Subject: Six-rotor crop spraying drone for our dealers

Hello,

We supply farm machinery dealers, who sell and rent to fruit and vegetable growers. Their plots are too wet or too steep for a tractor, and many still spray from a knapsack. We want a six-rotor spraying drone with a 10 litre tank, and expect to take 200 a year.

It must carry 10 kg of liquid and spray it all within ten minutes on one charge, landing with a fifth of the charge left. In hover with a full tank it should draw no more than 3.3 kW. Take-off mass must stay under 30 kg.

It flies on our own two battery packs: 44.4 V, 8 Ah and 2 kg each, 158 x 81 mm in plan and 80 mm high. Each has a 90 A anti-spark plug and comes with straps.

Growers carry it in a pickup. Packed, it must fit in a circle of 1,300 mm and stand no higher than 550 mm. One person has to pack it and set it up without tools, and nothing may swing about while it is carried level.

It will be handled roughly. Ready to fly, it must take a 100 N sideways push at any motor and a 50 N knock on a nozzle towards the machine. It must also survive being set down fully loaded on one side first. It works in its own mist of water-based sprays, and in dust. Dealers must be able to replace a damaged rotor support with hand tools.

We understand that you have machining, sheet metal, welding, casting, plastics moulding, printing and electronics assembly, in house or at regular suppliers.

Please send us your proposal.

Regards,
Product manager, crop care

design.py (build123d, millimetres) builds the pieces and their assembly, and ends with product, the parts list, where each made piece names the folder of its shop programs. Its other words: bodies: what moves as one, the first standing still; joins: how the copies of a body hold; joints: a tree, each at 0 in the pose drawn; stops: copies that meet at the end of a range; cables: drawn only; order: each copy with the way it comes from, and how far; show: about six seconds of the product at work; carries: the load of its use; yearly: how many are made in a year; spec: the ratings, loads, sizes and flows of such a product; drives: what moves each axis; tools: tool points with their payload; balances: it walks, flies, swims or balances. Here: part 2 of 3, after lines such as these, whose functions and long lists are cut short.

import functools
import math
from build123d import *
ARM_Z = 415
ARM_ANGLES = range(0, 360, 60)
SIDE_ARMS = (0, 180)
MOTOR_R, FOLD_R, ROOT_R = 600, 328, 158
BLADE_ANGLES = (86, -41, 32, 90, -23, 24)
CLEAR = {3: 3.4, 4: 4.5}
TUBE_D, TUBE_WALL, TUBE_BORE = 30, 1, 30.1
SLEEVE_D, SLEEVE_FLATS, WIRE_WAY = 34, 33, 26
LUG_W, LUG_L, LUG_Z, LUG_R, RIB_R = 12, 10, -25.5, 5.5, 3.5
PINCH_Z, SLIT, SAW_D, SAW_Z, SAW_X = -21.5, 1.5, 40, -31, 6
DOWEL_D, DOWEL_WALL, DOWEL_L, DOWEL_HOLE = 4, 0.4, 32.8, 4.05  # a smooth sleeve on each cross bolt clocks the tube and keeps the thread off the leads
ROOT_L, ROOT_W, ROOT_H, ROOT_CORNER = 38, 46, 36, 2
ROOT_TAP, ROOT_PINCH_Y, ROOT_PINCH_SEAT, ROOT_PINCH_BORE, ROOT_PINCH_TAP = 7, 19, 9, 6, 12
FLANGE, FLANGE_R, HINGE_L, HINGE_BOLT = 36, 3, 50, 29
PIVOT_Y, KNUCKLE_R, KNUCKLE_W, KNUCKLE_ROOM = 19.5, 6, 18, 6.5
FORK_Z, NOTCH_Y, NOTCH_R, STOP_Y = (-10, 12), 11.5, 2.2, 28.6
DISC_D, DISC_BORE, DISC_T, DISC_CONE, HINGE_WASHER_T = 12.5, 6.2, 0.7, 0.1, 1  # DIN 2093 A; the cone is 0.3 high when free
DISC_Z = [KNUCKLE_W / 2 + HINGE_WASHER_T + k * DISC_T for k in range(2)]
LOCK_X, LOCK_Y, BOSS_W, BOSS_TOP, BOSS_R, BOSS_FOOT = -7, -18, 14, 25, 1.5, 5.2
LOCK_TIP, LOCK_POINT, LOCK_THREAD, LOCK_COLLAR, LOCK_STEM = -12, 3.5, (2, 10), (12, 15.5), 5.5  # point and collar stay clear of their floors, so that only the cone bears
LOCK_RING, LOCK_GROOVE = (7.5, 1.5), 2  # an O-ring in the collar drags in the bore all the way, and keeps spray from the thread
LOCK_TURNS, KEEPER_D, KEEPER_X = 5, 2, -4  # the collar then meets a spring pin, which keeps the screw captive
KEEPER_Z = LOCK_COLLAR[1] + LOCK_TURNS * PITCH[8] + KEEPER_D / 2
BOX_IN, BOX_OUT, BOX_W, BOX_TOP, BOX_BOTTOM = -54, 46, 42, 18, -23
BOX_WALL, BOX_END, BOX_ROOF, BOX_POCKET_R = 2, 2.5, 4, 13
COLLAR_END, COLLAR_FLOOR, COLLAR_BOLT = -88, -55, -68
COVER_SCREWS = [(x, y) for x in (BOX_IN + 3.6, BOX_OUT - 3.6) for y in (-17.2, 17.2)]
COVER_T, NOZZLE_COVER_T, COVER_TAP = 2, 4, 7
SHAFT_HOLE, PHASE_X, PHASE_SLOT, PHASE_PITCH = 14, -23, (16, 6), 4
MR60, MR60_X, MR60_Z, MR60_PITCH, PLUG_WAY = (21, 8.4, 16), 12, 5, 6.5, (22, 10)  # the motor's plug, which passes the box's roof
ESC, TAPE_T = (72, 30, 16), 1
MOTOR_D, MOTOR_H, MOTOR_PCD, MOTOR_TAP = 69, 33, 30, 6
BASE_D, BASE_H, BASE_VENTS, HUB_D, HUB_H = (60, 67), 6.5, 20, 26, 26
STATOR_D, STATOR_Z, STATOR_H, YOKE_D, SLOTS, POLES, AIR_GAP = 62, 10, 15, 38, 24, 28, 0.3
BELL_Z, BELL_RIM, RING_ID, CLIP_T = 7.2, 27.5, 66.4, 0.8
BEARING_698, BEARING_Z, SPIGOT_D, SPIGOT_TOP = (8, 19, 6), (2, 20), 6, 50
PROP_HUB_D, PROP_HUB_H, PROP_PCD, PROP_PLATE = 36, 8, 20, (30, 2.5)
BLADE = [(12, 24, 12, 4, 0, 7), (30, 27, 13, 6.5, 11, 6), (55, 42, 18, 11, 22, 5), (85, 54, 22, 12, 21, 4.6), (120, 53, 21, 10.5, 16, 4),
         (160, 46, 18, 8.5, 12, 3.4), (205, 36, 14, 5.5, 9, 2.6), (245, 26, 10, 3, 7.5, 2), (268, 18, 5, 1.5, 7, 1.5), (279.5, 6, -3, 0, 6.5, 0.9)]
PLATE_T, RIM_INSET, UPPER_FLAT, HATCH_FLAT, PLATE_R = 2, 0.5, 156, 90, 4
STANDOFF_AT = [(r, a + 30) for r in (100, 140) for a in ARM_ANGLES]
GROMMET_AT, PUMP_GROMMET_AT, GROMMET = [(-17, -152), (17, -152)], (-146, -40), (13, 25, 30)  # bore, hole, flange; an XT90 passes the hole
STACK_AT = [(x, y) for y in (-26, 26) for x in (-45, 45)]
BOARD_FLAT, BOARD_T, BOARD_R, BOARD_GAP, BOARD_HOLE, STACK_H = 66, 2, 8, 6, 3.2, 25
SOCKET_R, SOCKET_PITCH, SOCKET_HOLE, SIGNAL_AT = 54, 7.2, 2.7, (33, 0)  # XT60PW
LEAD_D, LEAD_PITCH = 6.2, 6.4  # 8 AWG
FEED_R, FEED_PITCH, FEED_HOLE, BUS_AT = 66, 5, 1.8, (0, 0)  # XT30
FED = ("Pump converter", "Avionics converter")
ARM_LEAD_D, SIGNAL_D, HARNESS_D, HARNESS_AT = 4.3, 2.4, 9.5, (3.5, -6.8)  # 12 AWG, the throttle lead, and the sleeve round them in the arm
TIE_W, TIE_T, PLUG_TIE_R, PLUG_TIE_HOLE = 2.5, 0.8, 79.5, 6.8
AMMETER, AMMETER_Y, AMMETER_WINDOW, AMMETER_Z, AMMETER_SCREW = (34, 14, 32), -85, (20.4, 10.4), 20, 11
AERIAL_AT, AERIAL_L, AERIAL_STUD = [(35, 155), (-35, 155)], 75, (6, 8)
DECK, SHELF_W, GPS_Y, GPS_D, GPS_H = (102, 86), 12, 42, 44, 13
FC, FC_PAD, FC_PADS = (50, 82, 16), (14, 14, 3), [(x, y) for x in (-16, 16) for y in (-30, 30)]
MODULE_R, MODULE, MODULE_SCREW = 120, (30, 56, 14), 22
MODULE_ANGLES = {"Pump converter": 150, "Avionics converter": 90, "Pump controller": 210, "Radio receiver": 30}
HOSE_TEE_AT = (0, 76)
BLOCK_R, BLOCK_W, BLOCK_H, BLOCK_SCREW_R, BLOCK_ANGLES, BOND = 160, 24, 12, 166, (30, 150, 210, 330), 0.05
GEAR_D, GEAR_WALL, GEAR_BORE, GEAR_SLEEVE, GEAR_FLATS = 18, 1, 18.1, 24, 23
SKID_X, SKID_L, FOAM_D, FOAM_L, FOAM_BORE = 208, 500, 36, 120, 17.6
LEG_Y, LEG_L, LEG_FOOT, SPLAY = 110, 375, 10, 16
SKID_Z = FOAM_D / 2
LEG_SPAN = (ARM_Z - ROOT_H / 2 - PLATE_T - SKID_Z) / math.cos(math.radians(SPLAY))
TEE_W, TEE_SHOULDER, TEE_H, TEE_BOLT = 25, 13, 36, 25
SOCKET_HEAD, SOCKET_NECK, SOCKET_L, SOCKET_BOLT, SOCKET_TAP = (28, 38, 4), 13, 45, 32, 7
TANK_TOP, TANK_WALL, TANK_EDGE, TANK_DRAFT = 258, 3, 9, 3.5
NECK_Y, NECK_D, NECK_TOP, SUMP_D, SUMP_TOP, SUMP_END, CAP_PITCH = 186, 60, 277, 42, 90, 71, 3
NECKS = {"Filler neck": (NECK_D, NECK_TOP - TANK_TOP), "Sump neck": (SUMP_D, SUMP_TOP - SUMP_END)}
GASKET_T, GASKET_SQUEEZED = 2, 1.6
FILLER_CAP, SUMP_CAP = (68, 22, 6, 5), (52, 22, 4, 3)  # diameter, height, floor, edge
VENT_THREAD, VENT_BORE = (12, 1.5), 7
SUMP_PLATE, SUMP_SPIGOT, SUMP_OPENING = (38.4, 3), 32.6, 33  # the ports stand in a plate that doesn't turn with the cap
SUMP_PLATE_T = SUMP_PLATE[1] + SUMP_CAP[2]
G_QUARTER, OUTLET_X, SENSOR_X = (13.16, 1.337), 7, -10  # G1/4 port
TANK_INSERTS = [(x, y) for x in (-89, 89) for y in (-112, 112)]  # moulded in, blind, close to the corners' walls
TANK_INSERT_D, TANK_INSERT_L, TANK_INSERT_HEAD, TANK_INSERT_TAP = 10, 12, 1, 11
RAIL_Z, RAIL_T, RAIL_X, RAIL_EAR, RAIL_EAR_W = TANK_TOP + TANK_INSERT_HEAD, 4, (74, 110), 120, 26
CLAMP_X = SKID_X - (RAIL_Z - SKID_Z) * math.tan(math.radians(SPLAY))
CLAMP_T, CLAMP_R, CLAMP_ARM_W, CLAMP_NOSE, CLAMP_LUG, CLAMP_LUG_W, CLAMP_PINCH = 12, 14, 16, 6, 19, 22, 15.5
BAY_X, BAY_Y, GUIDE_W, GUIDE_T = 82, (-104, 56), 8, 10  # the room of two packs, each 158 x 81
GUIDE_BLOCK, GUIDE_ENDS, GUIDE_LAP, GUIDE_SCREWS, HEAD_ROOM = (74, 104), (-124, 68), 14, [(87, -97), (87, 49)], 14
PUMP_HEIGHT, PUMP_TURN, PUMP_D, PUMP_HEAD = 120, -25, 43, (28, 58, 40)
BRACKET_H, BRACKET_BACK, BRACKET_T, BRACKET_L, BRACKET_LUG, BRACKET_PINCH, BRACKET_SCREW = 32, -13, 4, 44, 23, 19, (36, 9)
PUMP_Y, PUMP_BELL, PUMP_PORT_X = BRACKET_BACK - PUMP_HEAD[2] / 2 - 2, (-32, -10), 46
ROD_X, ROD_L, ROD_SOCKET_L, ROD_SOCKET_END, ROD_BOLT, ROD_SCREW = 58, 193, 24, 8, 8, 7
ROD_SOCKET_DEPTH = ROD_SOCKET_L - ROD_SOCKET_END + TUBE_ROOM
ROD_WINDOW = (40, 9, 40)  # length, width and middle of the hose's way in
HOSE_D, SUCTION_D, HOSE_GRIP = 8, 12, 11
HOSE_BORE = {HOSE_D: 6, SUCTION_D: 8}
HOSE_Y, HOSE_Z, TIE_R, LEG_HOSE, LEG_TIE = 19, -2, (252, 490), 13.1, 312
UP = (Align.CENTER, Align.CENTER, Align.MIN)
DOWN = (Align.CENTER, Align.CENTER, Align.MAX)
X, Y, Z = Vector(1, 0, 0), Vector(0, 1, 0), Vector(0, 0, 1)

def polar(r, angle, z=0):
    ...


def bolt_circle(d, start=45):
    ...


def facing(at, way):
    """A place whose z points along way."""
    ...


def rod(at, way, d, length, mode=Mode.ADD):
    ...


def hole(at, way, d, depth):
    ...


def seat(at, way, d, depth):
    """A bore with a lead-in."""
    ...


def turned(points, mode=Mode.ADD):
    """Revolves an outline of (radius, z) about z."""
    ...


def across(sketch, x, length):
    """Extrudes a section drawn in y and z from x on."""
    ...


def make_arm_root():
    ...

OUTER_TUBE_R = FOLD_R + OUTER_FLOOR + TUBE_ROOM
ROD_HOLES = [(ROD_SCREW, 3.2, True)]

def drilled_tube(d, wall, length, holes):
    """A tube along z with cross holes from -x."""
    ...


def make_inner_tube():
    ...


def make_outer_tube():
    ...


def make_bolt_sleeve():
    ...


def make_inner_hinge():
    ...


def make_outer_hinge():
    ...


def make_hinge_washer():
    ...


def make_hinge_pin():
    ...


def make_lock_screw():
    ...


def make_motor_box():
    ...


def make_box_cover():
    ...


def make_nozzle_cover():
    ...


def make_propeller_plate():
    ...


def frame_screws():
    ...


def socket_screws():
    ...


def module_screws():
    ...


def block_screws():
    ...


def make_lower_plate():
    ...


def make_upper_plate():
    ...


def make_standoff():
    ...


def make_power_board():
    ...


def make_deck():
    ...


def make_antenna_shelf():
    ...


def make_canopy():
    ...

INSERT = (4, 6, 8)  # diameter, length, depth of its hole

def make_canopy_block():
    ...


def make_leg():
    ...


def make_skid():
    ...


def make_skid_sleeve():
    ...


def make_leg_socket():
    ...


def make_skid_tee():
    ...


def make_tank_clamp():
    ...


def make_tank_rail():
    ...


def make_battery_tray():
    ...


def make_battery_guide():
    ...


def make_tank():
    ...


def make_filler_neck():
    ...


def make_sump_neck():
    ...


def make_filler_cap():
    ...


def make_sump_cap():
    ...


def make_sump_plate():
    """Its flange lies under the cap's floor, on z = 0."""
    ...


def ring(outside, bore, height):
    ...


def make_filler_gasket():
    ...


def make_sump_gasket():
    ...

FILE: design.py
# Spray system


def bracket_outline():
    with BuildSketch() as bracket:
        Circle(-BRACKET_BACK)
        with Locations((0, BRACKET_BACK)):
            Rectangle(BRACKET_L, BRACKET_T, align=(Align.MIN, Align.MIN))
        Rectangle(LUG_W, BRACKET_LUG, align=(Align.CENTER, Align.MIN))
        fillet([v for v in bracket.vertices() if abs(math.hypot(v.X, v.Y) + BRACKET_BACK) < 0.01 and v.Y > BRACKET_BACK + 1], 4.2)
    return bracket.sketch


def make_pump_bracket():
    with BuildPart() as bracket:
        extrude(bracket_outline(), BRACKET_H / 2, both=True)
        seat((0, 0, BRACKET_H / 2), -Z, GEAR_BORE, BRACKET_H)
        Box(SLIT, 2 * BRACKET_LUG, BRACKET_H, align=(Align.CENTER, Align.MIN, Align.CENTER), mode=Mode.SUBTRACT)
        hole((0, BRACKET_PINCH, 0), X, CLEAR[3], LUG_W)
        hole((0, BRACKET_PINCH, 0), -X, 3, LUG_W)
        for side in (-1, 1):
            hole((BRACKET_SCREW[0], BRACKET_BACK, side * BRACKET_SCREW[1]), Y, CLEAR[4], BRACKET_T)
    return bracket.part


def make_rod_socket():
    with BuildPart() as socket:
        Cylinder(GEAR_FLATS / 2, ROD_SOCKET_L, align=DOWN)
        seat((0, 0, -ROD_SOCKET_L), Z, GEAR_BORE, ROD_SOCKET_DEPTH)
        hole((0, 0, 0), -Z, 4, ROD_SOCKET_END)
        hole((0, -GEAR_SLEEVE, -ROD_SOCKET_END - ROD_BOLT), Y, 3.2, 2 * GEAR_SLEEVE)
    return socket.part


def make_drop_rod():
    with BuildPart() as drop:
        add(drilled_tube(GEAR_D, GEAR_WALL, ROD_L, ROD_HOLES))
        hole((0, -GEAR_D, ROD_L - ROD_BOLT), Y, 3.2, 2 * GEAR_D)
        with BuildSketch(Plane.XZ):
            with Locations((0, ROD_L - ROD_WINDOW[2])):
                SlotOverall(*ROD_WINDOW[:2], rotation=90)
        extrude(amount=-GEAR_D, mode=Mode.SUBTRACT)
    return drop.part


# Bought units


def make_motor_base():
    with BuildPart() as base:
        low, high = BASE_D[0] / 2, BASE_D[1] / 2
        turned([(9.5, 0), (low, 0), (high, BASE_H), (high - 2, BASE_H), (low - 1, 2), (19, 2), (19, MOTOR_TAP + 1), (HUB_D / 2 + 1, MOTOR_TAP + 1), (HUB_D / 2 + 1, STATOR_Z),
                (HUB_D / 2, STATOR_Z), (HUB_D / 2, HUB_H), (9.5, HUB_H), (9.5, BEARING_Z[1]), (8.5, BEARING_Z[1]), (8.5, BEARING_Z[0] + 6), (9.5, BEARING_Z[0] + 6)])
        with PolarLocations(high - 2, BASE_VENTS):
            with Locations((0, 0, 3.4)):
                Box(7, 7, 4, rotation=(20, 0, 0), mode=Mode.SUBTRACT)  # cooling openings
        for x, y in bolt_circle(MOTOR_PCD):
            hole((x, y, 0), Z, 4, MOTOR_TAP + 1)
        with BuildSketch():
            with Locations((PHASE_X, 0)):
                SlotOverall(*PHASE_SLOT, rotation=90)
        extrude(amount=2, mode=Mode.SUBTRACT)
    return base.part


def make_motor_stator():
    with BuildPart() as stator:
        with BuildSketch(Plane.XY.offset(STATOR_Z)):
            Circle(STATOR_D / 2)
            Circle(STATOR_D / 2 - 1.2, mode=Mode.SUBTRACT)
            with PolarLocations(STATOR_D / 2, SLOTS, 180 / SLOTS):
                Rectangle(4, 1.6, mode=Mode.SUBTRACT)
            with PolarLocations(0, SLOTS):
                Rectangle(STATOR_D / 2 - 0.6, 2.4, align=(Align.MIN, Align.CENTER))
            Circle(YOKE_D / 2)
            Circle(HUB_D / 2, mode=Mode.SUBTRACT)
        extrude(amount=STATOR_H)
    return stator.part


def make_motor_winding():
    with BuildPart() as winding:
        with Locations((0, 0, STATOR_Z + STATOR_H / 2)):
            with PolarLocations(25, SLOTS):
                Box(9, 5.2, STATOR_H + 3.6)
                Box(9, 2.4, STATOR_H, mode=Mode.SUBTRACT)
        with BuildSketch(Plane.XY.offset(STATOR_Z - 2.4)):
            Circle(25)
            Circle(21, mode=Mode.SUBTRACT)
        extrude(amount=1.2)  # the links between the coils
    return winding.part


def make_motor_magnet_ring():
    with BuildPart() as magnets:
        with BuildSketch(Plane.XY.offset(BELL_Z)):
            Circle(MOTOR_D / 2)
            Circle(RING_ID / 2, mode=Mode.SUBTRACT)
        extrude(amount=BELL_RIM - BELL_Z)
        with Locations((0, 0, STATOR_Z)):
            with PolarLocations(STATOR_D / 2 + AIR_GAP, POLES):
                Box(2.1, 5.6, STATOR_H, align=(Align.MIN, Align.CENTER, Align.MIN))
    return magnets.part


def make_motor_bell():
    with BuildPart() as bell:
        rim = MOTOR_D / 2
        turned([(4, HUB_H), (5.5, HUB_H), (5.5, HUB_H + 1), (15, HUB_H + 1), (16, MOTOR_H - 2.5), (rim - 2, BELL_RIM + 0.5), (rim - 2, BELL_RIM), (rim, BELL_RIM), (rim, BELL_RIM + 1.5), (rim - 0.6, BELL_RIM + 2.1),
                (PROP_HUB_D / 2, MOTOR_H - 0.6), (PROP_HUB_D / 2, MOTOR_H), (4, MOTOR_H)])
        with BuildSketch(Plane.XY.offset(BELL_RIM)):
            with PolarLocations(26, 8):
                SlotOverall(14, 6, rotation=90)
        extrude(amount=MOTOR_H, mode=Mode.SUBTRACT)
        for x, y in bolt_circle(PROP_PCD):
            hole((x, y, MOTOR_H), -Z, 3, MOTOR_H)
    return bell.part


def make_motor_shaft():
    with BuildPart() as shaft:
        foot = BEARING_Z[0]
        turned([(0, 0.2), (4, 0.2), (4, foot - CLIP_T), (3.5, foot - CLIP_T), (3.5, foot), (4, foot), (4, MOTOR_H), (SPIGOT_D / 2, MOTOR_H), (SPIGOT_D / 2, SPIGOT_TOP - 0.5), (SPIGOT_D / 2 - 0.5, SPIGOT_TOP), (0, SPIGOT_TOP)])
    return shaft.part


def make_motor_grommet():
    """Lines the leads' way through the motor's base and the box's roof."""
    with BuildPart() as grommet:
        with BuildSketch(Plane.XY.offset(2)):
            with Locations((PHASE_X, 0)):
                SlotOverall(*PHASE_SLOT, rotation=90)
                SlotOverall(PHASE_SLOT[0] - 2.4, PHASE_SLOT[1] - 2.4, rotation=90, mode=Mode.SUBTRACT)
        extrude(amount=-BOX_ROOF - 3)
    return grommet.part


def make_motor_clip():
    return ring(11, 7, CLIP_T)


def make_bearing_outer():  # with its balls and shields as one ring
    return ring(BEARING_698[1], 11.7, BEARING_698[2])


def make_bearing_inner():
    return ring(11.5, BEARING_698[0], BEARING_698[2])


def blade_section(r, chord, lead, height, angle, thickness):
    """A cambered section with its leading edge toward +y."""
    along, up = Vector(0, -math.cos(math.radians(angle)), -math.sin(math.radians(angle))), Vector(0, -math.sin(math.radians(angle)), math.cos(math.radians(angle)))
    camber = min(angle, 8) / 200 * chord
    nose = Vector(r, lead, height)
    spot = lambda s, half: nose + along * chord * s + up * (4 * camber * s * (1 - s) + half * thickness / 2)
    shape = [(1, 0.12), (0.75, 0.6), (0.5, 0.92), (0.28, 1), (0.1, 0.78), (0.02, 0.38)]
    points = [spot(s, h) for s, h in shape] + [nose] + [spot(s, -h) for s, h in shape[::-1]]
    return Face(Wire([Edge.make_spline(points, parameters=list(range(len(points)))), Edge.make_line(points[-1], points[0])]))


@functools.cache
def make_propeller_ccw():
    with BuildPart() as blade:
        loft([blade_section(*row) for row in BLADE])
    with BuildPart() as propeller:
        Cylinder(PROP_HUB_D / 2, PROP_HUB_H, align=UP)
        with PolarLocations(0, 2):
            add(blade.part)
        Hole(SPIGOT_D / 2 + 0.03)
        with Locations(*bolt_circle(PROP_PCD)):
            Hole(1.6)
    return propeller.part


def make_propeller_cw():
    with BuildPart() as propeller:
        add(make_propeller_ccw())
        mirror(about=Plane.XZ, mode=Mode.REPLACE)
    return propeller.part


def case(size, radius):
    with BuildPart() as block:
        with BuildSketch():
            RectangleRounded(size[0], size[1], radius)
        extrude(amount=size[2])
    return block.part


def mr60_section(play=0):
    with BuildSketch() as section:
        SlotOverall(MR60[0] + play, MR60[1] + play)
    return section.sketch


def make_speed_controller():
    with BuildPart() as controller:
        add(case(ESC, 3))
        with Locations((-12, 0, ESC[2])):
            with GridLocations(1, 4, 1, 6):
                Box(36, 2, 3, align=DOWN, mode=Mode.SUBTRACT)  # between its cooling ribs
        with Locations((ESC[0] / 2, 0, ESC[2])):
            Box(14, MR60[0] + 3, 2 * MR60_Z + 1, align=(Align.MAX, Align.CENTER, Align.MIN))  # the socket of the motor's plug
        extrude(Plane.YZ.offset(MR60_X) * Pos(0, ESC[2] + MR60_Z) * mr60_section(-0.04), MR60[2], dir=X, mode=Mode.SUBTRACT)
    return controller.part


def make_motor_plug():
    with BuildPart() as plug:
        across(mr60_section(), 0, MR60[2])
    return plug.part


def make_thermal_tape():
    return case((ESC[0] - 4, ESC[1] - 2, TAPE_T), 2)


def make_module():
    """A potted case with two threads underneath."""
    with BuildPart() as module:
        add(case(MODULE, 3))
        chamfer(module.faces().sort_by(Axis.Z)[-1].edges(), 1)
        for side in (-1, 1):
            hole((0, side * MODULE_SCREW, 0), Z, 3, 7)
    return module.part


def make_current_sensor():
    """Both plus leads run through its window."""
    with BuildPart() as sensor:
        add(case(AMMETER, 2))
        with Locations((0, 0, AMMETER_Z)):
            Box(AMMETER_WINDOW[0], AMMETER[1], AMMETER_WINDOW[1], mode=Mode.SUBTRACT)
        for side in (-1, 1):
            hole((side * AMMETER_SCREW, 0, 0), Z, 3, 8)
    return sensor.part


def make_radio_aerial():
    """It hangs under z = 0, on a stud."""
    (d, length), tip = AERIAL_STUD, 3.5
    with BuildPart() as aerial:
        turned([(0, -AERIAL_L), (tip, -AERIAL_L), (4.5, -14), (5.5, -12), (5.5, 0), (d / 2, 0), (d / 2, length), (0, length)])
        fillet(aerial.faces().sort_by(Axis.Z)[0].edges(), tip - 1)
    return aerial.part


FC_PORT_Y, FC_PORT_Z, FC_PORT = (-28, -12, 4, 14), 8, (3, 8, 5)


def make_flight_controller():
    with BuildPart() as controller:
        add(case(FC, 6))
        chamfer(controller.faces().sort_by(Axis.Z)[-1].edges(), 1.5)
        with Locations(*[(side * (FC[0] - FC_PORT[0]) / 2, y, FC_PORT_Z) for side in (-1, 1) for y in FC_PORT_Y]):
            Box(*FC_PORT, mode=Mode.SUBTRACT)  # keyed sockets
    return controller.part


def make_damping_pad():
    return case(FC_PAD, 2)


def make_satellite_receiver():
    with BuildPart() as receiver:
        Cylinder(GPS_D / 2, GPS_H, align=UP)
        fillet(receiver.faces().sort_by(Axis.Z)[-1].edges(), 5)
    return receiver.part


def make_antenna_tape():
    with BuildPart() as tape:
        Cylinder(GPS_D / 2 - 4, TAPE_T, align=UP)
    return tape.part


XT30, XT60, XT90 = (5.2, 10.2, 9.5), (16, 15.6, 8.2), (21, 10.5, 30)
XT30_FOOT, XT60_FOOT = 4, 7.6


def make_arm_socket():
    """XT60 board socket; its two pins stand on x = 0."""
    with BuildPart() as socket:
        with Locations((-2, 0, 0)):
            Box(9.6, XT60[1], XT60[2], align=(Align.MIN, Align.CENTER, Align.MIN))
        with Locations((XT60_FOOT, 0, XT60[2] / 2)):
            Box(7.6, XT60[1] - 2, XT60[2] - 2, align=(Align.MIN, Align.CENTER, Align.CENTER))
        with GridLocations(1, SOCKET_PITCH, 1, 2):
            Cylinder(SOCKET_HOLE / 2 - 0.1, BOARD_T + 1, align=DOWN)
    return socket.part


def make_arm_plug():
    with BuildPart() as plug:
        with Locations((XT60_FOOT, 0, XT60[2] / 2)):
            Box(XT60[0], XT60[1], XT60[2] - 0.2, align=(Align.MIN, Align.CENTER, Align.CENTER))
            Box(7.8, XT60[1] - 2.04, XT60[2] - 2.04, align=(Align.MIN, Align.CENTER, Align.CENTER), mode=Mode.SUBTRACT)
    return plug.part


def make_feed_socket():
    """Upright XT30 board socket."""
    with BuildPart() as socket:
        Box(XT30[0], XT30[1], XT30_FOOT, align=UP)
        Box(XT30[0] - 1.4, XT30[1] - 1.4, XT30_FOOT + 5.5, align=UP)
        with GridLocations(1, FEED_PITCH, 1, 2):
            Cylinder(FEED_HOLE / 2 - 0.1, BOARD_T + 1, align=DOWN)
    return socket.part


def make_feed_plug():
    with BuildPart() as plug:
        with Locations((0, 0, XT30_FOOT)):
            Box(*XT30, align=UP)
            Box(XT30[0] - 1.44, XT30[1] - 1.44, 5.7, align=UP, mode=Mode.SUBTRACT)
    return plug.part


def make_battery_plug():
    """XT90, hanging from its leads at z = 0."""
    with BuildPart() as plug:
        with BuildSketch() as outline:
            Rectangle(XT90[0], XT90[1])
            chamfer(outline.vertices().group_by(Axis.X)[0], 3)  # its key
        extrude(amount=-XT90[2])
        chamfer(plug.faces().sort_by(Axis.Z)[-1].edges(), 1.5)
        with Locations((0, 0, -XT90[2])):
            Box(XT90[0] - 5, XT90[1] - 3, 10, align=UP, mode=Mode.SUBTRACT)
        for side in (-1, 1):
            rod((side * 5.4, 0, 1 - XT90[2]), Z, 4.5, 10)
    return plug.part


def barb(at, way, hose, length):
    """A hose tail with the union nut that clamps the hose on it."""
    bore, shoulder = HOSE_BORE[hose], Vector(at) + way * (length - HOSE_GRIP)
    rod(shoulder - way * 2, way, hose + 3, HOSE_GRIP - 2)
    hole(shoulder, way, hose, HOSE_GRIP)
    rod(at, way, bore, length)
    with Locations(facing(Vector(at) + way * (length - 5), way)):
        Cone(bore / 2 + 0.5, bore / 2 - 0.2, 5, align=UP)


PUMP_INLET = Vector(PUMP_PORT_X, PUMP_Y - 22, -PUMP_HEAD[2] / 2 - 11)
PUMP_OUTLET = Vector(PUMP_PORT_X, PUMP_Y, PUMP_HEAD[2] / 2 + 16)
PUMP_SOCKET, PUMP_SOCKET_D, PUMP_PLUG = Vector(12, PUMP_Y, 28), 10, (13, 22, 6)  # its top; the plug's diameter, length and lap


def make_pump_body():
    with BuildPart() as pump:
        start, end, side = PUMP_HEAD
        with BuildSketch(Plane.YZ.offset(start)):
            with Locations((PUMP_Y, 0)):
                RectangleRounded(side + 4, side, 5)
        extrude(amount=end - start)
        chamfer(pump.faces().sort_by(Axis.X)[-1].edges(), 2)
        for y in (-15.5, 15.5):
            for z in (-13.5, 13.5):
                rod((end, PUMP_Y + y, z), X, 5.5, 2)  # the screws of its head
        rod((end, PUMP_Y, 0), X, 14, 7)  # the bypass valve's spring cap
        rod(PUMP_SOCKET, -Z, PUMP_SOCKET_D, PUMP_SOCKET.Z / 2)
        rod((PUMP_BELL[1] + 0.5, PUMP_Y, 0), X, PUMP_D - 4, start - PUMP_BELL[1])
        rod((PUMP_BELL[0] + 3, PUMP_Y, 0), X, PUMP_D - 8, PUMP_BELL[1] - PUMP_BELL[0])  # the stator
        hole((PUMP_BELL[0], PUMP_Y, 0), X, 5.05, 50)
        barb((PUMP_PORT_X, PUMP_Y, side / 2), Z, HOSE_D, PUMP_OUTLET.Z - side / 2)
        rod((PUMP_PORT_X, PUMP_Y, -side / 2), -Z, 14, 18)
        barb((PUMP_PORT_X, PUMP_Y, PUMP_INLET.Z), -Y, SUCTION_D, PUMP_Y - PUMP_INLET.Y)
        hole(PUMP_INLET, Y, 6, PUMP_Y - PUMP_INLET.Y + 2)
        hole(PUMP_OUTLET, -Z, 4.5, PUMP_OUTLET.Z - PUMP_INLET.Z)
        for z in (-1, 1):
            hole((BRACKET_SCREW[0], BRACKET_BACK, z * BRACKET_SCREW[1]), -Y, 4, 10)
    return pump.part


def make_pump_plug():
    d, length, lap = PUMP_PLUG
    with BuildPart() as plug:
        turned([(0, 0), (PUMP_SOCKET_D / 2 - 0.02, 0), (PUMP_SOCKET_D / 2 - 0.02, -lap), (d / 2, -lap), (d / 2, length / 4), (d / 4, length - lap), (0, length - lap)])
    return plug.part


def make_pump_rotor():
    with BuildPart() as rotor:
        rod((PUMP_BELL[0], PUMP_Y, 0), X, PUMP_D, PUMP_BELL[1] - PUMP_BELL[0])
        chamfer(rotor.faces().sort_by(Axis.X)[0].edges(), 1)
        hole((PUMP_BELL[0] + 2.5, PUMP_Y, 0), X, PUMP_D - 7.4, PUMP_D)
        rod((PUMP_BELL[0], PUMP_Y, 0), X, 5, 48)
    return rotor.part


ELBOW_DROP, ELBOW_REACH = 10, 22


def make_outlet_elbow():
    """G1/4 stud toward +z, hose tail toward +y."""
    with BuildPart() as elbow:
        rod((0, 0, 0), Z, G_QUARTER[0], SUMP_PLATE_T)
        with BuildSketch():
            RegularPolygon(7.5, 6, major_radius=False, rotation=30)
        extrude(amount=-3)
        Cone(5, 6, ELBOW_DROP + 5, align=DOWN)
        barb((0, 0, -ELBOW_DROP), Y, SUCTION_D, ELBOW_REACH)
        hole((0, 0, -ELBOW_DROP - 3), Z, 7, 30)
        hole((0, 0, -ELBOW_DROP), Y, 6, ELBOW_REACH)
    return elbow.part


def make_strainer():
    with BuildPart() as strainer:
        turned([(2.8, -5), (3.3, -5), (3.54, -4.5), (3.54, 0), (7, 0), (7, 32), (0, 32), (0, 31), (6.2, 31), (6.2, 1), (2.8, 1)])
        with Locations((0, 0, 16)):
            with PolarLocations(6.6, 6):
                Box(2, 5, 28, mode=Mode.SUBTRACT)  # windows, which its mesh covers
    return strainer.part


def make_level_sensor():
    with BuildPart() as sensor:
        turned([(0, -7), (5.5, -7), (5.5, 0), (4, 0), (4, SUMP_PLATE_T), (0, SUMP_PLATE_T + 4)])
    return sensor.part


def make_vent():  # its silicone umbrella, which lets air in and shuts against the liquid, is left out
    r, bore = VENT_THREAD[0] / 2, VENT_BORE / 2
    with BuildPart() as vent:
        turned([(bore, -FILLER_CAP[2]), (r, -FILLER_CAP[2]), (r, 0), (r + 2.5, 0), (r + 2.5, 2), (r + 1, 3), (bore, 3)])
    return vent.part


def make_tank_insert():  # its knurl and groove are left out
    r, floor = TANK_INSERT_D / 2, TANK_INSERT_HEAD - TANK_INSERT_TAP
    with BuildPart() as insert:
        turned([(0, -TANK_INSERT_L), (r, -TANK_INSERT_L), (r, TANK_INSERT_HEAD), (2.5, TANK_INSERT_HEAD), (2.5, floor), (0, floor)])
    return insert.part


TEE_DROP, TEE_REACH, TEE_BLOCK, TEE_OFFSET = 8, 24, 12, -10


def make_hose_tee():
    """Push-in tee that hangs under z = 0, with its inlet toward -y."""
    with BuildPart() as tee:
        with Locations((0, 4, 0)):
            Box(12, 20, TEE_BLOCK, align=DOWN)
        rod((-TEE_REACH, TEE_OFFSET, -TEE_DROP), X, 14, 2 * TEE_REACH)
        rod((0, TEE_OFFSET, -TEE_DROP), -Y, 13, TEE_REACH)
        hole((-TEE_REACH, TEE_OFFSET, -TEE_DROP), X, HOSE_D - 2, 2 * TEE_REACH)
        hole((0, TEE_OFFSET, -TEE_DROP), -Y, HOSE_D - 2.5, TEE_REACH)
        hole((0, 0, 0), -Z, 3.2, 2 * TEE_DROP)
    return tee.part


NOZZLE_SEAT, NOZZLE_TAIL, VALVE_Z = -27, 28, -10


def make_nozzle_body():
    """It hangs in the rod's end at z = 0, with its anti-drip valve toward -y."""
    with BuildPart() as body:
        turned([(0, NOZZLE_SEAT), (8, NOZZLE_SEAT), (8, -20), (10, -20), (10, 0), (7.95, 0), (7.95, 14), (0, 14)])
        barb((0, 0, 14), Z, HOSE_D, NOZZLE_TAIL - 14)
        rod((0, 0, VALVE_Z), -Y, 15, 16)
        rod((0, -15, VALVE_Z), -Y, 24, 13)
        chamfer(body.faces().sort_by(Axis.Y)[0].edges(), 2)
        hole((0, 0, NOZZLE_SEAT), Z, 4, NOZZLE_TAIL - NOZZLE_SEAT)
        for side in (-1, 1):
            hole((side * 8, 0, ROD_SCREW), -side * X, 3, 5)
    return body.part


def make_nozzle_tip():
    with BuildPart() as tip:
        turned([(2, 0), (7.5, 0), (7.5, -2), (5.5, -2), (5.5, -13), (3.5, -17), (0.5, -17), (0.5, -15), (2, -13)])
        with Locations((0, 0, -17)):
            Box(12, 1, 1.5, align=UP, mode=Mode.SUBTRACT)  # the slit that forms the fan
    return tip.part


def make_nozzle_cap():
    with BuildPart() as cap:
        with Locations((0, 0, -3)):
            Box(37, 6, 12)  # wings
        fillet(cap.edges().filter_by(Axis.Y), 3)
        turned([(0, 7), (12, 7), (14, 4), (14, -4), (9, -13), (0, -13)])
        hole((0, 0, -2), Z, 16, 9)
        hole((0, 0, -2), -Z, 11.1, 12)
    return cap.part


def make_cable_tie(tube, hose, gap):
    """Drawn round a tube along z and the hose beside it on +x."""
    with BuildPart() as tie:
        for grow, mode in ((TIE_T, Mode.ADD), (0, Mode.SUBTRACT)):
            large, small = tube / 2 + grow, hose / 2 + grow
            lean = math.degrees(math.acos((large - small) / gap))
            with BuildSketch():
                Circle(large)
                with Locations((gap, 0)):
                    Circle(small)
                Polygon(polar(large, -lean), polar(small, -lean) + X * gap, polar(small, lean) + X * gap, polar(large, lean), align=None)
            extrude(amount=TIE_W / 2, both=True, mode=mode)
        with Locations((gap + hose / 2 + 0.4, 0, 0)):
            Box(3.6, 5, 4.7, align=(Align.MIN, Align.CENTER, Align.CENTER))
    return tie.part


def make_plug_tie():
    """Drawn through the lower plate and over an arm's two leads, whose middle is the origin; it bars the plug's way out."""
    width, r = SOCKET_PITCH + ARM_LEAD_D, ARM_LEAD_D / 2
    height = r + XT60[2] / 2 + BOARD_T + BOARD_GAP + PLATE_T
    with BuildPart() as tie:
        with BuildSketch(Plane.YZ) as loop:
            with Locations((0, r)):
                Rectangle(width, height, align=(Align.CENTER, Align.MAX))
            fillet(loop.vertices().group_by(Axis.Y)[-1], r)
            inside = loop.sketch_local
            offset(amount=TIE_T)
            add(inside, mode=Mode.SUBTRACT)
        extrude(amount=TIE_W / 2, both=True)
        with Locations((0, 0, r + TIE_T / 2)):
            Box(3.6, 5, 3.6, align=UP)
    return tie.part


# Standard parts

CAP_HEAD, BUTTON_HEAD = {3: (5.5, 3, 2.5), 4: (7, 4, 3)}, {3: (5.7, 1.65, 2), 4: (7.6, 2.2, 2.5), 5: (9.5, 2.75, 3)}  # diameter, height, key
LOCK_NUT = {3: (5.5, 2.4, 4), 4: (7, 3.2, 5), 5: (8, 4.7, 6.2)}  # flats, hexagon, height
NUT_WASHER = (10, 5.3, 1)


def make_screw(kind, d, length):
    head, height, key = (CAP_HEAD if kind == "Cap" else BUTTON_HEAD)[d]
    crown = [(head / 2, 0.9 * height), (0.45 * head, height)] if kind == "Cap" else [(head / 2, 0.2 * height), (0.42 * head, 0.6 * height), (0.26 * head, height)]
    with BuildPart() as screw:
        turned([(0, -length), (0.38 * d, -length), (d / 2, 0.12 * d - length), (d / 2, 0), (head / 2, 0), *crown, (0, height)])
        with BuildSketch(Plane.XY.offset(height)):
            RegularPolygon(key / 2, 6, major_radius=False)
        extrude(amount=-0.55 * height, mode=Mode.SUBTRACT)
    return screw.part


def hexagon(flats, height, d):
    with BuildPart() as bar:
        with BuildSketch():
            RegularPolygon(flats / 2, 6, major_radius=False)
            Circle(d / 2, mode=Mode.SUBTRACT)
        extrude(amount=height)
    return bar.part


def make_lock_nut(d):
    flats, body, height = LOCK_NUT[d]
    with BuildPart() as nut:
        add(hexagon(flats, body, d))
        turned([(d / 2, body), (0.47 * flats, body), (0.47 * flats, height - 0.4), (0.4 * flats, height), (d / 2, height)])
    return nut.part


def make_stack_post(stud):
    with BuildPart() as post:
        add(hexagon(5.5, STACK_H, 3))
        rod((0, 0, 0 if stud else 8), Z, 3, STACK_H - (6 if stud else 16))
        if stud:
            rod((0, 0, 0), -Z, 3, 6)
    return post.part


def make_lock_ring():
    with BuildPart() as o_ring:
        Torus(sum(LOCK_RING) / 2, LOCK_RING[1] / 2)
    return o_ring.part


def make_disc_spring():
    """As pressed; its outer edge stands on z = 0."""
    with BuildPart() as disc:
        turned([(DISC_D / 2, 0), (DISC_D / 2, DISC_T), (DISC_BORE / 2, DISC_T + DISC_CONE), (DISC_BORE / 2, DISC_CONE)])
    return disc.part


def make_spring_pin():
    with BuildPart() as pin:
        Cylinder(KEEPER_D / 2, BOSS_W, align=DOWN)
        chamfer(pin.edges().filter_by(GeomType.CIRCLE), 0.2)
        Hole(KEEPER_D / 2 - 0.4)
        Box(0.24, KEEPER_D, BOSS_W, align=(Align.CENTER, Align.MIN, Align.MAX), mode=Mode.SUBTRACT)
    return pin.part


def make_grommet():
    bore, groove, flange = GROMMET
    with BuildPart() as grommet:
        with Locations((0, 0, 1), (0, 0, -PLATE_T - 1)):
            Cylinder(flange / 2, 2)
        fillet(grommet.edges(), 0.8)
        Cylinder(groove / 2, PLATE_T, align=DOWN)
        Hole(bore / 2)
        fillet(grommet.edges().filter_by(GeomType.CIRCLE).filter_by(lambda e: abs(e.radius - bore / 2) < 0.01), 0.4)
    return grommet.part


def make_insert():
    with BuildPart() as insert:
        turned([(1.5, 0), (INSERT[0] / 2, 0), (INSERT[0] / 2, -INSERT[1]), (1.5, -INSERT[1])])
    return insert.part


# Where each copy stands, on which body, and in what order it goes in

places, bodies, joins, order = {}, {"frame": []}, [], []


def copy(piece, place, body="frame"):
    places.setdefault(piece, []).append(place)
    name = f"{piece}-{len(places[piece])}"
    bodies.setdefault(body, []).append(name)
    return name


def way_of(place, way=Z):
    """A direction of a placed piece, in the product's frame."""
    return (place * Pos(way)).position - place.position


def step(steps, names, way, travel):
    steps.append({"put": names, "from": way, "travel": travel})


def fit(steps, piece, spots, way=Z, travel=50, body="frame"):
    """Puts copies in, each from a direction of its own frame; those that come the same way share a step."""
    names = [copy(piece, spot, body) for spot in spots]
    ways = {}
    for name, spot in zip(names, spots):
        ways.setdefault(tuple(round(v, 5) for v in way_of(spot, way)), []).append(name)
    for direction, together in ways.items():
        step(steps, together, direction, travel)
    return names


def fasten(steps, size, spots, body="frame"):
    """Screws or nuts; z of each spot points out of the work."""
    return fit(steps, size, spots, Z, 8 + int(size.partition("x")[2] or 0), body)


def cross_bolt(steps, size, nut, frame, at, way, grip, body="frame"):
    fasten(steps, size, [frame * facing(Vector(at) + way * grip / 2, way)], body)
    fasten(steps, nut, [frame * facing(Vector(at) - way * grip / 2, -way)], body)


def set_aside(steps, name, own, way, travel):
    steps.append({"group": name, "steps": own})
    step(steps, ["@" + name], way, travel)


BODY = Pos(0, 0, ARM_Z)
ARMS = [BODY * Rot(0, 0, angle) for angle in ARM_ANGLES]
LEGS = [Rot(0, 0, angle) * Pos(SKID_X, y, SKID_Z) * Rot(0, -SPLAY, 0) for angle in SIDE_ARMS for y in (-LEG_Y, LEG_Y)]
PUMP = LEGS[3] * Pos(0, 0, PUMP_HEIGHT) * Rot(0, 0, PUMP_TURN)
FLIP = Rot(180, 0, 0)
ALONG_ARM = Location(Plane((0, 0, 0), x_dir=Y, z_dir=X))
FLOOR_Z, BOARD_Z = -ROOT_H / 2, -ROOT_H / 2 + BOARD_GAP + BOARD_T
DECK_Z = BOARD_Z + STACK_H + PLATE_T
SHELF_Z = DECK_Z + STACK_H + PLATE_T
TRAY_Z = RAIL_Z + RAIL_T + PLATE_T
SUMP = Pos(0, 0, SUMP_END - GASKET_SQUEEZED - SUMP_PLATE[1]) * FLIP
SUMP_FOOT = SUMP_END - GASKET_SQUEEZED - SUMP_PLATE_T
FILLER = Pos(0, NECK_Y, NECK_TOP + GASKET_SQUEEZED)
ROD_END = BOX_BOTTOM - NOZZLE_COVER_T - ROD_SOCKET_END - ROD_L
PLUGS = [Pos(-26, -166, 334) * Rot(0, 14, 25), Pos(9, -166, 329) * Rot(0, 0, 65)]
PAIRS = [BODY * Pos(x, y, FLOOR_Z) * Rot(0, 0, turn) for (x, y), turn in zip(GROMMET_AT, (0, 65))]  # each plug's two leads in their grommet
HANDS = [Pos(), Rot(0, 180, 0)]  # a flat piece, and the same turned over for the left side

def place_tank():
    tank, = fit(order, "Tank", [Pos()])
    joins.extend([tank, insert, "overmould"] for insert in fit(order, "Tank insert", [Pos(x, y, TANK_TOP) for x, y in TANK_INSERTS]))
    for piece, place in zip(NECKS, (Pos(0, NECK_Y, TANK_TOP), Pos(0, 0, SUMP_TOP) * FLIP)):
        joins.extend([neck, tank, "weld"] for neck in fit(order, piece, [place], Z, 10))  # spin-welded
    sump, filler = [], []
    fit(sump, "Sump cap", [SUMP])
    fit(sump, "Sump plate", [SUMP], -Z, 25)
    fit(sump, "Sump gasket", [SUMP * Pos(0, 0, -SUMP_PLATE[1] - GASKET_T)], -Z, 25)
    elbow, = fit(sump, "Outlet elbow", [Pos(OUTLET_X, 0, SUMP_FOOT)], -Z, 20)
    strainer, = fit(sump, "Strainer", [Pos(OUTLET_X, 0, SUMP_FOOT + SUMP_PLATE_T)], Z, 25)
    joins.append([strainer, elbow, "press"])
    fit(sump, "Level sensor", [Pos(SENSOR_X, 0, SUMP_FOOT)], -Z, 25)
    set_aside(order, "sump", sump, -Z, 40)
    fit(filler, "Filler cap", [FILLER])
    fit(filler, "Filler gasket", [FILLER * Pos(0, 0, -GASKET_T)], -Z, 25)
    fit(filler, "Vent", [FILLER * Pos(0, 0, FILLER_CAP[2])], Z, 15)
    set_aside(order, "filler", filler, Z, 30)
    both_hands = lambda piece, z, t: step(order, [copy(piece, Pos(0, 0, z + t / 2) * hand * Pos(0, 0, -t / 2)) for hand in HANDS], Z, 50)
    both_hands("Tank rail", RAIL_Z, RAIL_T)
    slots = [Pos(x, y, RAIL_Z + RAIL_T) for x, y in TANK_INSERTS]
    fit(order, "Washer M5", slots, Z, 15)
    fasten(order, "Button screw M5x12", [slot * Pos(0, 0, NUT_WASHER[2]) for slot in slots])  # tightened once the tray has spaced the rails
    fit(order, "Battery tray", [Pos(0, 0, TRAY_Z - PLATE_T)])
    both_hands("Battery guide", TRAY_Z, GUIDE_T)
    fasten(order, "Button screw M4x16", [Pos(side * x, y, TRAY_Z + GUIDE_T) for x, y in GUIDE_SCREWS for side in (-1, 1)])


def place_gear():
    clamps = [Rot(0, 0, angle) * Pos(CLAMP_X, y, RAIL_Z) for angle in SIDE_ARMS for y in (-LEG_Y, LEG_Y)]
    names = fit(order, "Tank clamp", clamps, X)
    fasten(order, "Button screw M4x12", [clamp * Pos(RAIL_EAR - CLAMP_X, 0, RAIL_T) for clamp in clamps])
    legs = fit(order, "Leg", [leg * Pos(0, 0, LEG_FOOT) for leg in LEGS], Z, 270)
    joins.extend([clamp, leg, "clamp"] for clamp, leg in zip(names, legs))
    fasten(order, "Cap screw M3x20", [clamp * facing((CLAMP_PINCH, CLAMP_LUG_W / 2, -CLAMP_T / 2), Y) for clamp in clamps])
    pump = []
    step(pump, [copy("Pump body", PUMP), copy("Pump rotor", PUMP, "pump rotor")], Z, 50)
    bracket, = fit(pump, "Pump bracket", [PUMP], Y)
    fasten(pump, "Button screw M4x12", [PUMP * facing((BRACKET_SCREW[0], BRACKET_BACK + BRACKET_T, side * BRACKET_SCREW[1]), Y) for side in (-1, 1)])
    plug, = fit(pump, "Pump plug", [PUMP * Pos(PUMP_SOCKET)], Z, 15)
    joins.append([plug, "Pump body-1", "press"])
    set_aside(order, "pump", pump, way_of(PUMP, -Z), PUMP_HEIGHT + BRACKET_H)
    joins.append([bracket, legs[3], "clamp"])
    fasten(order, "Cap screw M3x12", [PUMP * facing((LUG_W / 2, BRACKET_PINCH, 0), X)])
    fit(order, "Leg socket", [leg * Pos(0, 0, LEG_SPAN) for leg in LEGS])
    fit(order, "Skid tee", LEGS, -Z)
    fit(order, "Skid", [leg * Pos(0, LEG_Y - SKID_L / 2, 0) * Rot(-90, 0, 0) for leg in LEGS[::2]], Z, SKID_L)
    for leg in LEGS:
        for z in (0, TEE_BOLT, LEG_SPAN - SOCKET_BOLT):
            cross_bolt(order, "Button screw M4x30", "Lock nut M4", leg, (0, 0, z), -X, GEAR_FLATS)
    sleeves = fit(order, "Skid sleeve", [Pos(x, side * (SKID_L / 2 - FOAM_L), SKID_Z) * Rot(-90 * side, 0, 0) for x in (SKID_X, -SKID_X) for side in (-1, 1)], Z, FOAM_L + 10)
    joins.extend([sleeve, f"Skid-{k // 2 + 1}", "press"] for k, sleeve in enumerate(sleeves))


def place_centre():
    own = []
    under = lambda spots: [BODY * Pos(x, y, FLOOR_Z - PLATE_T) * FLIP for x, y in spots]
    level = lambda spots, z: [BODY * Pos(x, y, z) for x, y in spots]
    fit(own, "Lower plate", level([(0, 0)], FLOOR_Z - PLATE_T))
    fit(own, "Arm root", [arm * Pos(ROOT_R, 0, 0) for arm in ARMS])
    fit(own, "Standoff", [BODY * Pos(polar(r, angle, FLOOR_Z)) for r, angle in STANDOFF_AT])
    for piece, angle in MODULE_ANGLES.items():
        fit(own, piece, [BODY * Rot(0, 0, angle) * Pos(MODULE_R, 0, FLOOR_Z)])
    fit(own, "Current sensor", level([(0, AMMETER_Y)], FLOOR_Z))
    fasten(own, "Button screw M3x8", under(frame_screws() + module_screws()))
    fit(own, "Radio aerial", level(AERIAL_AT, FLOOR_Z - PLATE_T), -Z, 15)
    fasten(own, "Thin nut M6", level(AERIAL_AT, FLOOR_Z))
    fit(own, "Hose tee", level([HOSE_TEE_AT], FLOOR_Z - PLATE_T), -Z)
    cross_bolt(own, "Button screw M3x20", "Lock nut M3", BODY, (*HOSE_TEE_AT, FLOOR_Z - (TEE_BLOCK + PLATE_T) / 2), Z, TEE_BLOCK + PLATE_T)
    fit(own, "Board spacer", level(STACK_AT, FLOOR_Z))
    board, = fit(own, "Power board", level([(0, 0)], BOARD_Z - BOARD_T))
    joins.extend([socket, board, "solder"] for socket in fit(own, "Arm socket", [arm * Pos(SOCKET_R, 0, BOARD_Z) for arm in ARMS]))
    feeds = [BODY * Rot(0, 0, MODULE_ANGLES[piece]) * Pos(FEED_R, 0, BOARD_Z) for piece in FED]
    for socket, plug in zip(fit(own, "Feed socket", feeds), fit(own, "Feed plug", feeds, Z, 15)):
        joins.extend([[socket, board, "solder"], [plug, socket, "press"]])
    fit(own, "Deck post", level(STACK_AT, BOARD_Z))
    fasten(own, "Button screw M3x16", under(STACK_AT))
    set_aside(order, "centre", own, Z, 60)
    fasten(order, "Button screw M3x8", level(socket_screws(), FLOOR_Z))
    # Board, current sensor, leads and plugs are one harness, soldered on the bench. The plugs pass the plate's holes; the split grommets go round the leads after them.
    fit(order, "Battery plug", PLUGS, -Y)
    fit(order, "Grommet", level([*GROMMET_AT, PUMP_GROMMET_AT], FLOOR_Z), Z, 10)


def place_motor(steps, seat_at, k):
    arm, rotor = f"arm {k}", f"rotor {k}"
    parts = [copy(piece, seat_at, arm) for piece in ("Motor base", "Motor stator", "Motor winding", "Motor grommet")]
    parts += [copy("Motor bearing outer ring", seat_at * Pos(0, 0, z), arm) for z in BEARING_Z]
    bell = Pos(seat_at.position) * Rot(0, 0, BLADE_ANGLES[k - 1])
    parts += [copy(piece, bell, rotor) for piece in ("Motor bell", "Motor magnet ring", "Motor shaft")]
    parts += [copy("Motor bearing inner ring", bell * Pos(0, 0, z), rotor) for z in BEARING_Z]
    parts += [copy("Motor clip", bell * Pos(0, 0, BEARING_Z[0] - CLIP_T), rotor)]
    step(steps, parts, Z, 40)
    fasten(steps, "Cap screw M4x10", [seat_at * Pos(x, y, -BOX_ROOF) * FLIP for x, y in bolt_circle(MOTOR_PCD)], arm)


def place_sleeve_screws(steps, frame, mouth, bolt, body):
    inward = math.copysign(1, bolt - mouth)
    fit(steps, "Bolt sleeve", [frame * facing((bolt, -DOWEL_L / 2, 0), Y)], Z, 40, body)
    cross_bolt(steps, "Cap screw M3x40", "Lock nut M3", frame, (bolt, 0, 0), Y, SLEEVE_FLATS, body)
    fasten(steps, "Cap screw M3x12", [frame * facing((mouth + inward * LUG_L / 2, LUG_W / 2, PINCH_Z), Y)], body)


def place_pivot(steps, k, pivot):
    springs, foot = [], -FLANGE / 2 - NUT_WASHER[2]
    fit(steps, "Hinge washer", [pivot * Pos(0, 0, FORK_Z[0])], Y, 20)
    fit(springs, "Hinge washer", [pivot * Pos(0, 0, KNUCKLE_W / 2)])
    for z in DISC_Z:
        fit(springs, "Disc spring", [pivot * Pos(0, 0, z)], Z, 10)
    set_aside(steps, f"springs {k}", springs, way_of(pivot, Y), 20)
    fit(steps, "Hinge pin", [pivot * Pos(0, 0, DISC_Z[-1] + DISC_T + DISC_CONE)])
    fit(steps, "Washer M5", [pivot * Pos(0, 0, foot)], -Z, 15)
    fasten(steps, "Lock nut M5", [pivot * Pos(0, 0, foot) * FLIP])  # tightened until the arm takes 9 N at its motor to swing


def place_lock(steps, k, lock, hinge):
    own = []
    fit(own, "Lock screw", [lock], body=f"lock {k}")
    fit(own, "Lock ring", [lock * Pos(0, 0, sum(LOCK_COLLAR) / 2)], -Z, 30, f"lock {k}")
    set_aside(steps, f"wing screw {k}", own, Z, 45)
    keeper, = fit(steps, "Spring pin", [lock * Pos(KEEPER_X, -BOSS_W / 2, KEEPER_Z) * Rot(90, 0, 0)], Z, 20)
    joins.append([keeper, hinge, "press"])


def place_arm(k, frame):
    arm, fold, box = f"arm {k}", frame * Pos(FOLD_R, 0, 0), frame * Pos(MOTOR_R, 0, 0)
    side_arm = ARM_ANGLES[k - 1] in SIDE_ARMS
    own, cover, sole = [], [], BOX_BOTTOM - (NOZZLE_COVER_T if side_arm else COVER_T)
    case_name, = fit(own, "Motor box", [box], body=arm)
    place_motor(own, box * Pos(0, 0, BOX_TOP), k)
    plate, = fit(cover, "Nozzle cover" if side_arm else "Box cover", [box * Pos(0, 0, sole)], body=arm)
    tape, = fit(cover, "Thermal tape", [box * Pos(0, 0, BOX_BOTTOM)], body=arm)
    controller, = fit(cover, "Speed controller", [box * Pos(0, 0, BOX_BOTTOM + TAPE_T)], body=arm)
    joins.extend([[tape, plate, "glue"], [controller, tape, "glue"]])  # self-adhesive, as are the avionics' pads
    motor_plug, = fit(cover, "Motor plug", [box * Pos(MR60_X, 0, BOX_BOTTOM + TAPE_T + ESC[2] + MR60_Z)], -X, 15, arm)
    joins.append([motor_plug, controller, "press"])
    if side_arm:
        fit(cover, "Rod socket", [box * Pos(ROD_X, 0, sole)], -Z, body=arm)
        fasten(cover, "Button screw M4x12", [box * Pos(ROD_X, 0, BOX_BOTTOM)], arm)
    set_aside(own, f"cover {k}", cover, -Z, 40)
    fasten(own, "Button screw M3x10" if side_arm else "Button screw M3x8", [box * Pos(x, y, sole) * FLIP for x, y in COVER_SCREWS], arm)
    outer_tube, = fit(own, "Outer tube", [frame * Pos(OUTER_TUBE_R, 0, 0) * ALONG_ARM], -Z, body=arm)
    place_sleeve_screws(own, box, COLLAR_END, COLLAR_BOLT, arm)
    outer, = fit(own, "Outer hinge", [fold], -X, 60, arm)
    place_sleeve_screws(own, fold, HINGE_L, HINGE_BOLT, arm)
    inner, = fit(own, "Inner hinge", [fold], -X)
    place_pivot(own, k, fold * Pos(0, PIVOT_Y, 0))
    place_lock(own, k, fold * Pos(LOCK_X, LOCK_Y, 0), inner)
    inner_tube, = fit(own, "Inner tube", [frame * Pos(ROOT_R, 0, 0) * ALONG_ARM], -Z, 60)
    place_sleeve_screws(own, fold, -HINGE_L, -HINGE_BOLT, "frame")
    set_aside(order, arm, own, way_of(frame, X), 60)
    fasten(order, "Cap screw M4x10", [frame * facing((ROOT_R + ROOT_L / 2, -ROOT_W / 2, 0), -Y)])
    fasten(order, "Cap screw M3x20", [frame * Pos(ROOT_R + ROOT_L / 2, ROOT_PINCH_Y, ROOT_PINCH_SEAT)])  # tightened with a level on the motor
    plug, = fit(order, "Arm plug", [frame * Pos(SOCKET_R, 0, BOARD_Z)], X, 15)
    tie = copy("Plug tie", frame * Pos(PLUG_TIE_R, 0, BOARD_Z + XT60[2] / 2))
    order.append({"put": [tie], "in_place": "tied"})
    joins.append([tie, "Lower plate-1", "tie"])
    joins.extend([[case_name, outer_tube, "clamp"], [outer, outer_tube, "clamp"], [inner, inner_tube, "clamp"], [f"Arm root-{k}", inner_tube, "clamp"], [plug, f"Arm socket-{k}", "press"]])
    if side_arm:
        place_nozzle(box * Pos(ROD_X, 0, ROD_END), arm)
        behind = 1 if ARM_ANGLES[k - 1] == 0 else -1
        for r, tube, body in zip(TIE_R, (inner_tube, outer_tube), ("frame", arm)):
            tie = copy("Cable tie", frame * Location(Plane((r, 0, 0), x_dir=(0, behind * HOSE_Y, HOSE_Z), z_dir=X)), body)
            order.append({"put": [tie], "in_place": "tied"})
            joins.append([tie, tube, "tie"])


def place_nozzle(end, arm):
    fit(order, "Drop rod", [Pos(end.position)], -Z, 30, arm)
    cross_bolt(order, "Button screw M3x30", "Lock nut M3", Pos(end.position), (0, 0, ROD_L - ROD_BOLT), Y, GEAR_FLATS, arm)
    body, = fit(order, "Nozzle body", [end], -Z, 40, arm)
    fasten(order, "Button screw M3x5", [end * facing((side * GEAR_D / 2, 0, ROD_SCREW), side * X) for side in (-1, 1)], arm)
    fit(order, "Nozzle tip", [end * Pos(0, 0, NOZZLE_SEAT)], -Z, 10, arm)
    fit(order, "Nozzle cap", [end * Pos(0, 0, NOZZLE_SEAT)], -Z, 30, arm)


def place_top():
    level = lambda spots, z: [BODY * Pos(x, y, z) for x, y in spots]
    fit(order, "Upper plate", level([(0, 0)], ROOT_H / 2), Z, 60)
    fasten(order, "Button screw M3x8", level(frame_screws(), ROOT_H / 2 + PLATE_T))
    deck, = fit(order, "Deck", level([(0, 0)], DECK_Z - PLATE_T))
    fasten(order, "Button screw M3x8", level(STACK_AT[:2], DECK_Z))
    fit(order, "Shelf post", level(STACK_AT[2:], DECK_Z))
    pads = fit(order, "Damping pad", level(FC_PADS, DECK_Z))
    controller, = fit(order, "Flight controller", level([(0, 0)], DECK_Z + FC_PAD[2]))
    joins.extend([pad, other, "glue"] for pad in pads for other in (deck, controller))
    shelf, = fit(order, "Antenna shelf", level([(0, 0)], SHELF_Z - PLATE_T))
    fasten(order, "Button screw M3x6", level(STACK_AT[2:], SHELF_Z))
    tape, = fit(order, "Antenna tape", level([(0, GPS_Y)], SHELF_Z))
    receiver, = fit(order, "Satellite receiver", level([(0, GPS_Y)], SHELF_Z + TAPE_T))
    joins.extend([[tape, shelf, "glue"], [receiver, tape, "glue"]])
    # A tie round each pair of leads rests on its grommet and takes the pull off the board; another holds the pump's hose to the leg.
    ties = [copy("Lead tie", pair * Pos(-LEAD_PITCH / 2, 0, 2 + TIE_W / 2)) for pair in PAIRS] + [copy("Leg tie", LEGS[3] * Pos(0, 0, LEG_TIE))]
    order.append({"put": ties, "in_place": "tied"})
    joins.append([ties[-1], "Leg-4", "tie"])
    own = []
    canopy, = fit(own, "Canopy", [BODY])
    blocks = [BODY * Rot(0, 0, angle) * Pos(BLOCK_R, 0, FLOOR_Z) for angle in BLOCK_ANGLES]
    names = fit(own, "Canopy block", blocks, -Z, 20)
    inserts = fit(own, "Insert M3x6", [block * Pos(BLOCK_SCREW_R - BLOCK_R, 0, 0) * FLIP for block in blocks], Z, 15)
    joins.extend([name, canopy, "glue"] for name in names)  # cemented while screwed to a plate as a jig, which takes up the canopy's scatter
    joins.extend([insert, name, "press"] for insert, name in zip(inserts, names))  # knurled and melted in
    set_aside(order, "canopy", own, Z, 100)
    fasten(order, "Button screw M3x8", [BODY * Pos(x, y, FLOOR_Z - PLATE_T) * FLIP for x, y in block_screws()])
    for k, (frame, angle) in enumerate(zip(ARMS, BLADE_ANGLES), 1):
        hub, rotor = Pos((frame * Pos(MOTOR_R, 0, BOX_TOP + MOTOR_H)).position) * Rot(0, 0, angle), f"rotor {k}"
        fit(order, "Propeller CW" if k % 2 else "Propeller CCW", [hub], Z, 30, rotor)
        fit(order, "Propeller plate", [hub * Pos(0, 0, PROP_HUB_H)], Z, 20, rotor)
        fasten(order, "Cap screw M3x16", [hub * Pos(x, y, PROP_HUB_H + PROP_PLATE[1]) for x, y in bolt_circle(PROP_PCD)], rotor)


place_tank()
place_gear()
place_centre()
for number, arm_frame in enumerate(ARMS, 1):
    place_arm(number, arm_frame)
place_top()


def copies(piece, shape):
    return [place * shape for place in places[piece]]


if __name__ == "__main__":
    assembly = Compound(children=[
        *copies("Tank", make_tank()),  # Tank
        *copies("Filler neck", make_filler_neck()),  # Filler neck
        *copies("Sump neck", make_sump_neck()),  # Sump neck
        *copies("Tank insert", make_tank_insert()),  # Tank insert
        *copies("Sump cap", make_sump_cap()),  # Sump cap
        *copies("Sump plate", make_sump_plate()),  # Sump plate
        *copies("Sump gasket", make_sump_gasket()),  # Sump gasket
        *copies("Outlet elbow", make_outlet_elbow()),  # Outlet elbow
        *copies("Strainer", make_strainer()),  # Strainer
        *copies("Level sensor", make_level_sensor()),  # Level sensor
        *copies("Filler cap", make_filler_cap()),  # Filler cap
        *copies("Filler gasket", make_filler_gasket()),  # Filler gasket
        *copies("Vent", make_vent()),  # Vent
        *copies("Tank rail", make_tank_rail()),  # Tank rail
        *copies("Battery tray", make_battery_tray()),  # Battery tray
        *copies("Battery guide", make_battery_guide()),  # Battery guide
        *copies("Tank clamp", make_tank_clamp()),  # Tank clamp
        *copies("Leg", make_leg()),  # Leg
        *copies("Pump body", make_pump_body()),  # Pump body
        *copies("Pump rotor", make_pump_rotor()),  # Pump rotor
        *copies("Pump plug", make_pump_plug()),  # Pump plug
        *copies("Pump bracket", make_pump_bracket()),  # Pump bracket
        *copies("Leg socket", make_leg_socket()),  # Leg socket
        *copies("Skid tee", make_skid_tee()),  # Skid tee
        *copies("Skid", make_skid()),  # Skid
        *copies("Skid sleeve", make_skid_sleeve()),  # Skid sleeve
        *copies("Lower plate", make_lower_plate()),  # Lower plate
        *copies("Grommet", make_grommet()),  # Grommet
        *copies("Arm root", make_arm_root()),  # Arm root
        *copies("Standoff", make_standoff()),  # Standoff
        *copies("Pump converter", make_module()),  # Pump converter
        *copies("Avionics converter", make_module()),  # Avionics converter
        *copies("Pump controller", make_module()),  # Pump controller
        *copies("Radio receiver", make_module()),  # Radio receiver
        *copies("Radio aerial", make_radio_aerial()),  # Radio aerial
        *copies("Current sensor", make_current_sensor()),  # Current sensor
        *copies("Hose tee", make_hose_tee()),  # Hose tee
        *copies("Board spacer", ring(6, 3.2, BOARD_GAP)),  # Board spacer
        *copies("Power board", make_power_board()),  # Power board
        *copies("Arm socket", make_arm_socket()),  # Arm socket
        *copies("Feed socket", make_feed_socket()),  # Feed socket
        *copies("Feed plug", make_feed_plug()),  # Feed plug
        *copies("Deck post", make_stack_post(False)),  # Deck post
        *copies("Motor box", make_motor_box()),  # Motor box
        *copies("Motor base", make_motor_base()),  # Motor base
        *copies("Motor stator", make_motor_stator()),  # Motor stator
        *copies("Motor winding", make_motor_winding()),  # Motor winding
        *copies("Motor grommet", make_motor_grommet()),  # Motor grommet
        *copies("Motor bearing outer ring", make_bearing_outer()),  # Motor bearing outer ring
        *copies("Motor bell", make_motor_bell()),  # Motor bell
        *copies("Motor magnet ring", make_motor_magnet_ring()),  # Motor magnet ring
        *copies("Motor shaft", make_motor_shaft()),  # Motor shaft
        *copies("Motor bearing inner ring", make_bearing_inner()),  # Motor bearing inner ring
        *copies("Motor clip", make_motor_clip()),  # Motor clip
        *copies("Nozzle cover", make_nozzle_cover()),  # Nozzle cover
        *copies("Thermal tape", make_thermal_tape()),  # Thermal tape
        *copies("Speed controller", make_speed_controller()),  # Speed controller
        *copies("Motor plug", make_motor_plug()),  # Motor plug
        *copies("Rod socket", make_rod_socket()),  # Rod socket
        *copies("Outer tube", make_outer_tube()),  # Outer tube
        *copies("Bolt sleeve", make_bolt_sleeve()),  # Bolt sleeve
        *copies("Outer hinge", make_outer_hinge()),  # Outer hinge
        *copies("Inner hinge", make_inner_hinge()),  # Inner hinge
        *copies("Hinge washer", make_hinge_washer()),  # Hinge washer
        *copies("Disc spring", make_disc_spring()),  # Disc spring
        *copies("Hinge pin", make_hinge_pin()),  # Hinge pin
        *copies("Lock screw", make_lock_screw()),  # Lock screw
        *copies("Lock ring", make_lock_ring()),  # Lock ring
        *copies("Spring pin", make_spring_pin()),  # Spring pin
        *copies("Inner tube", make_inner_tube()),  # Inner tube
        *copies("Arm plug", make_arm_plug()),  # Arm plug
        *copies("Plug tie", make_plug_tie()),  # Plug tie
        *copies("Drop rod", make_drop_rod()),  # Drop rod
        *copies("Nozzle body", make_nozzle_body()),  # Nozzle body
        *copies("Nozzle tip", make_nozzle_tip()),  # Nozzle tip
        *copies("Nozzle cap", make_nozzle_cap()),  # Nozzle cap
        *copies("Cable tie", make_cable_tie(TUBE_D, HOSE_D, math.hypot(HOSE_Y, HOSE_Z))),  # Cable tie
        *copies("Leg tie", make_cable_tie(GEAR_D, HOSE_D, LEG_HOSE)),  # Leg tie
        *copies("Lead tie", make_cable_tie(LEAD_D, LEAD_D, LEAD_PITCH)),  # Lead tie
        *copies("Box cover", make_box_cover()),  # Box cover
        *copies("Upper plate", make_upper_plate()),  # Upper plate
        *copies("Deck", make_deck()),  # Deck
        *copies("Shelf post", make_stack_post(True)),  # Shelf post
        *copies("Damping pad", make_damping_pad()),  # Damping pad
        *copies("Flight controller", make_flight_controller()),  # Flight controller
        *copies("Antenna shelf", make_antenna_shelf()),  # Antenna shelf
        *copies("Antenna tape", make_antenna_tape()),  # Antenna tape
        *copies("Satellite receiver", make_satellite_receiver()),  # Satellite receiver
        *copies("Battery plug", make_battery_plug()),  # Battery plug
        *copies("Canopy", make_canopy()),  # Canopy
        *copies("Canopy block", make_canopy_block()),  # Canopy block
        *copies("Insert M3x6", make_insert()),  # Insert M3x6
        *copies("Propeller CW", make_propeller_cw()),  # Propeller CW
        *copies("Propeller plate", make_propeller_plate()),  # Propeller plate
        *copies("Propeller CCW", make_propeller_ccw()),  # Propeller CCW
        *copies("Button screw M3x16", make_screw("Button", 3, 16)),  # Button screw M3x16
        *copies("Button screw M3x20", make_screw("Button", 3, 20)),  # Button screw M3x20
        *copies("Button screw M3x30", make_screw("Button", 3, 30)),  # Button screw M3x30
        *copies("Cap screw M3x40", make_screw("Cap", 3, 40)),  # Cap screw M3x40
        *copies("Button screw M3x5", make_screw("Button", 3, 5)),  # Button screw M3x5
        *copies("Button screw M3x6", make_screw("Button", 3, 6)),  # Button screw M3x6
        *copies("Button screw M3x8", make_screw("Button", 3, 8)),  # Button screw M3x8
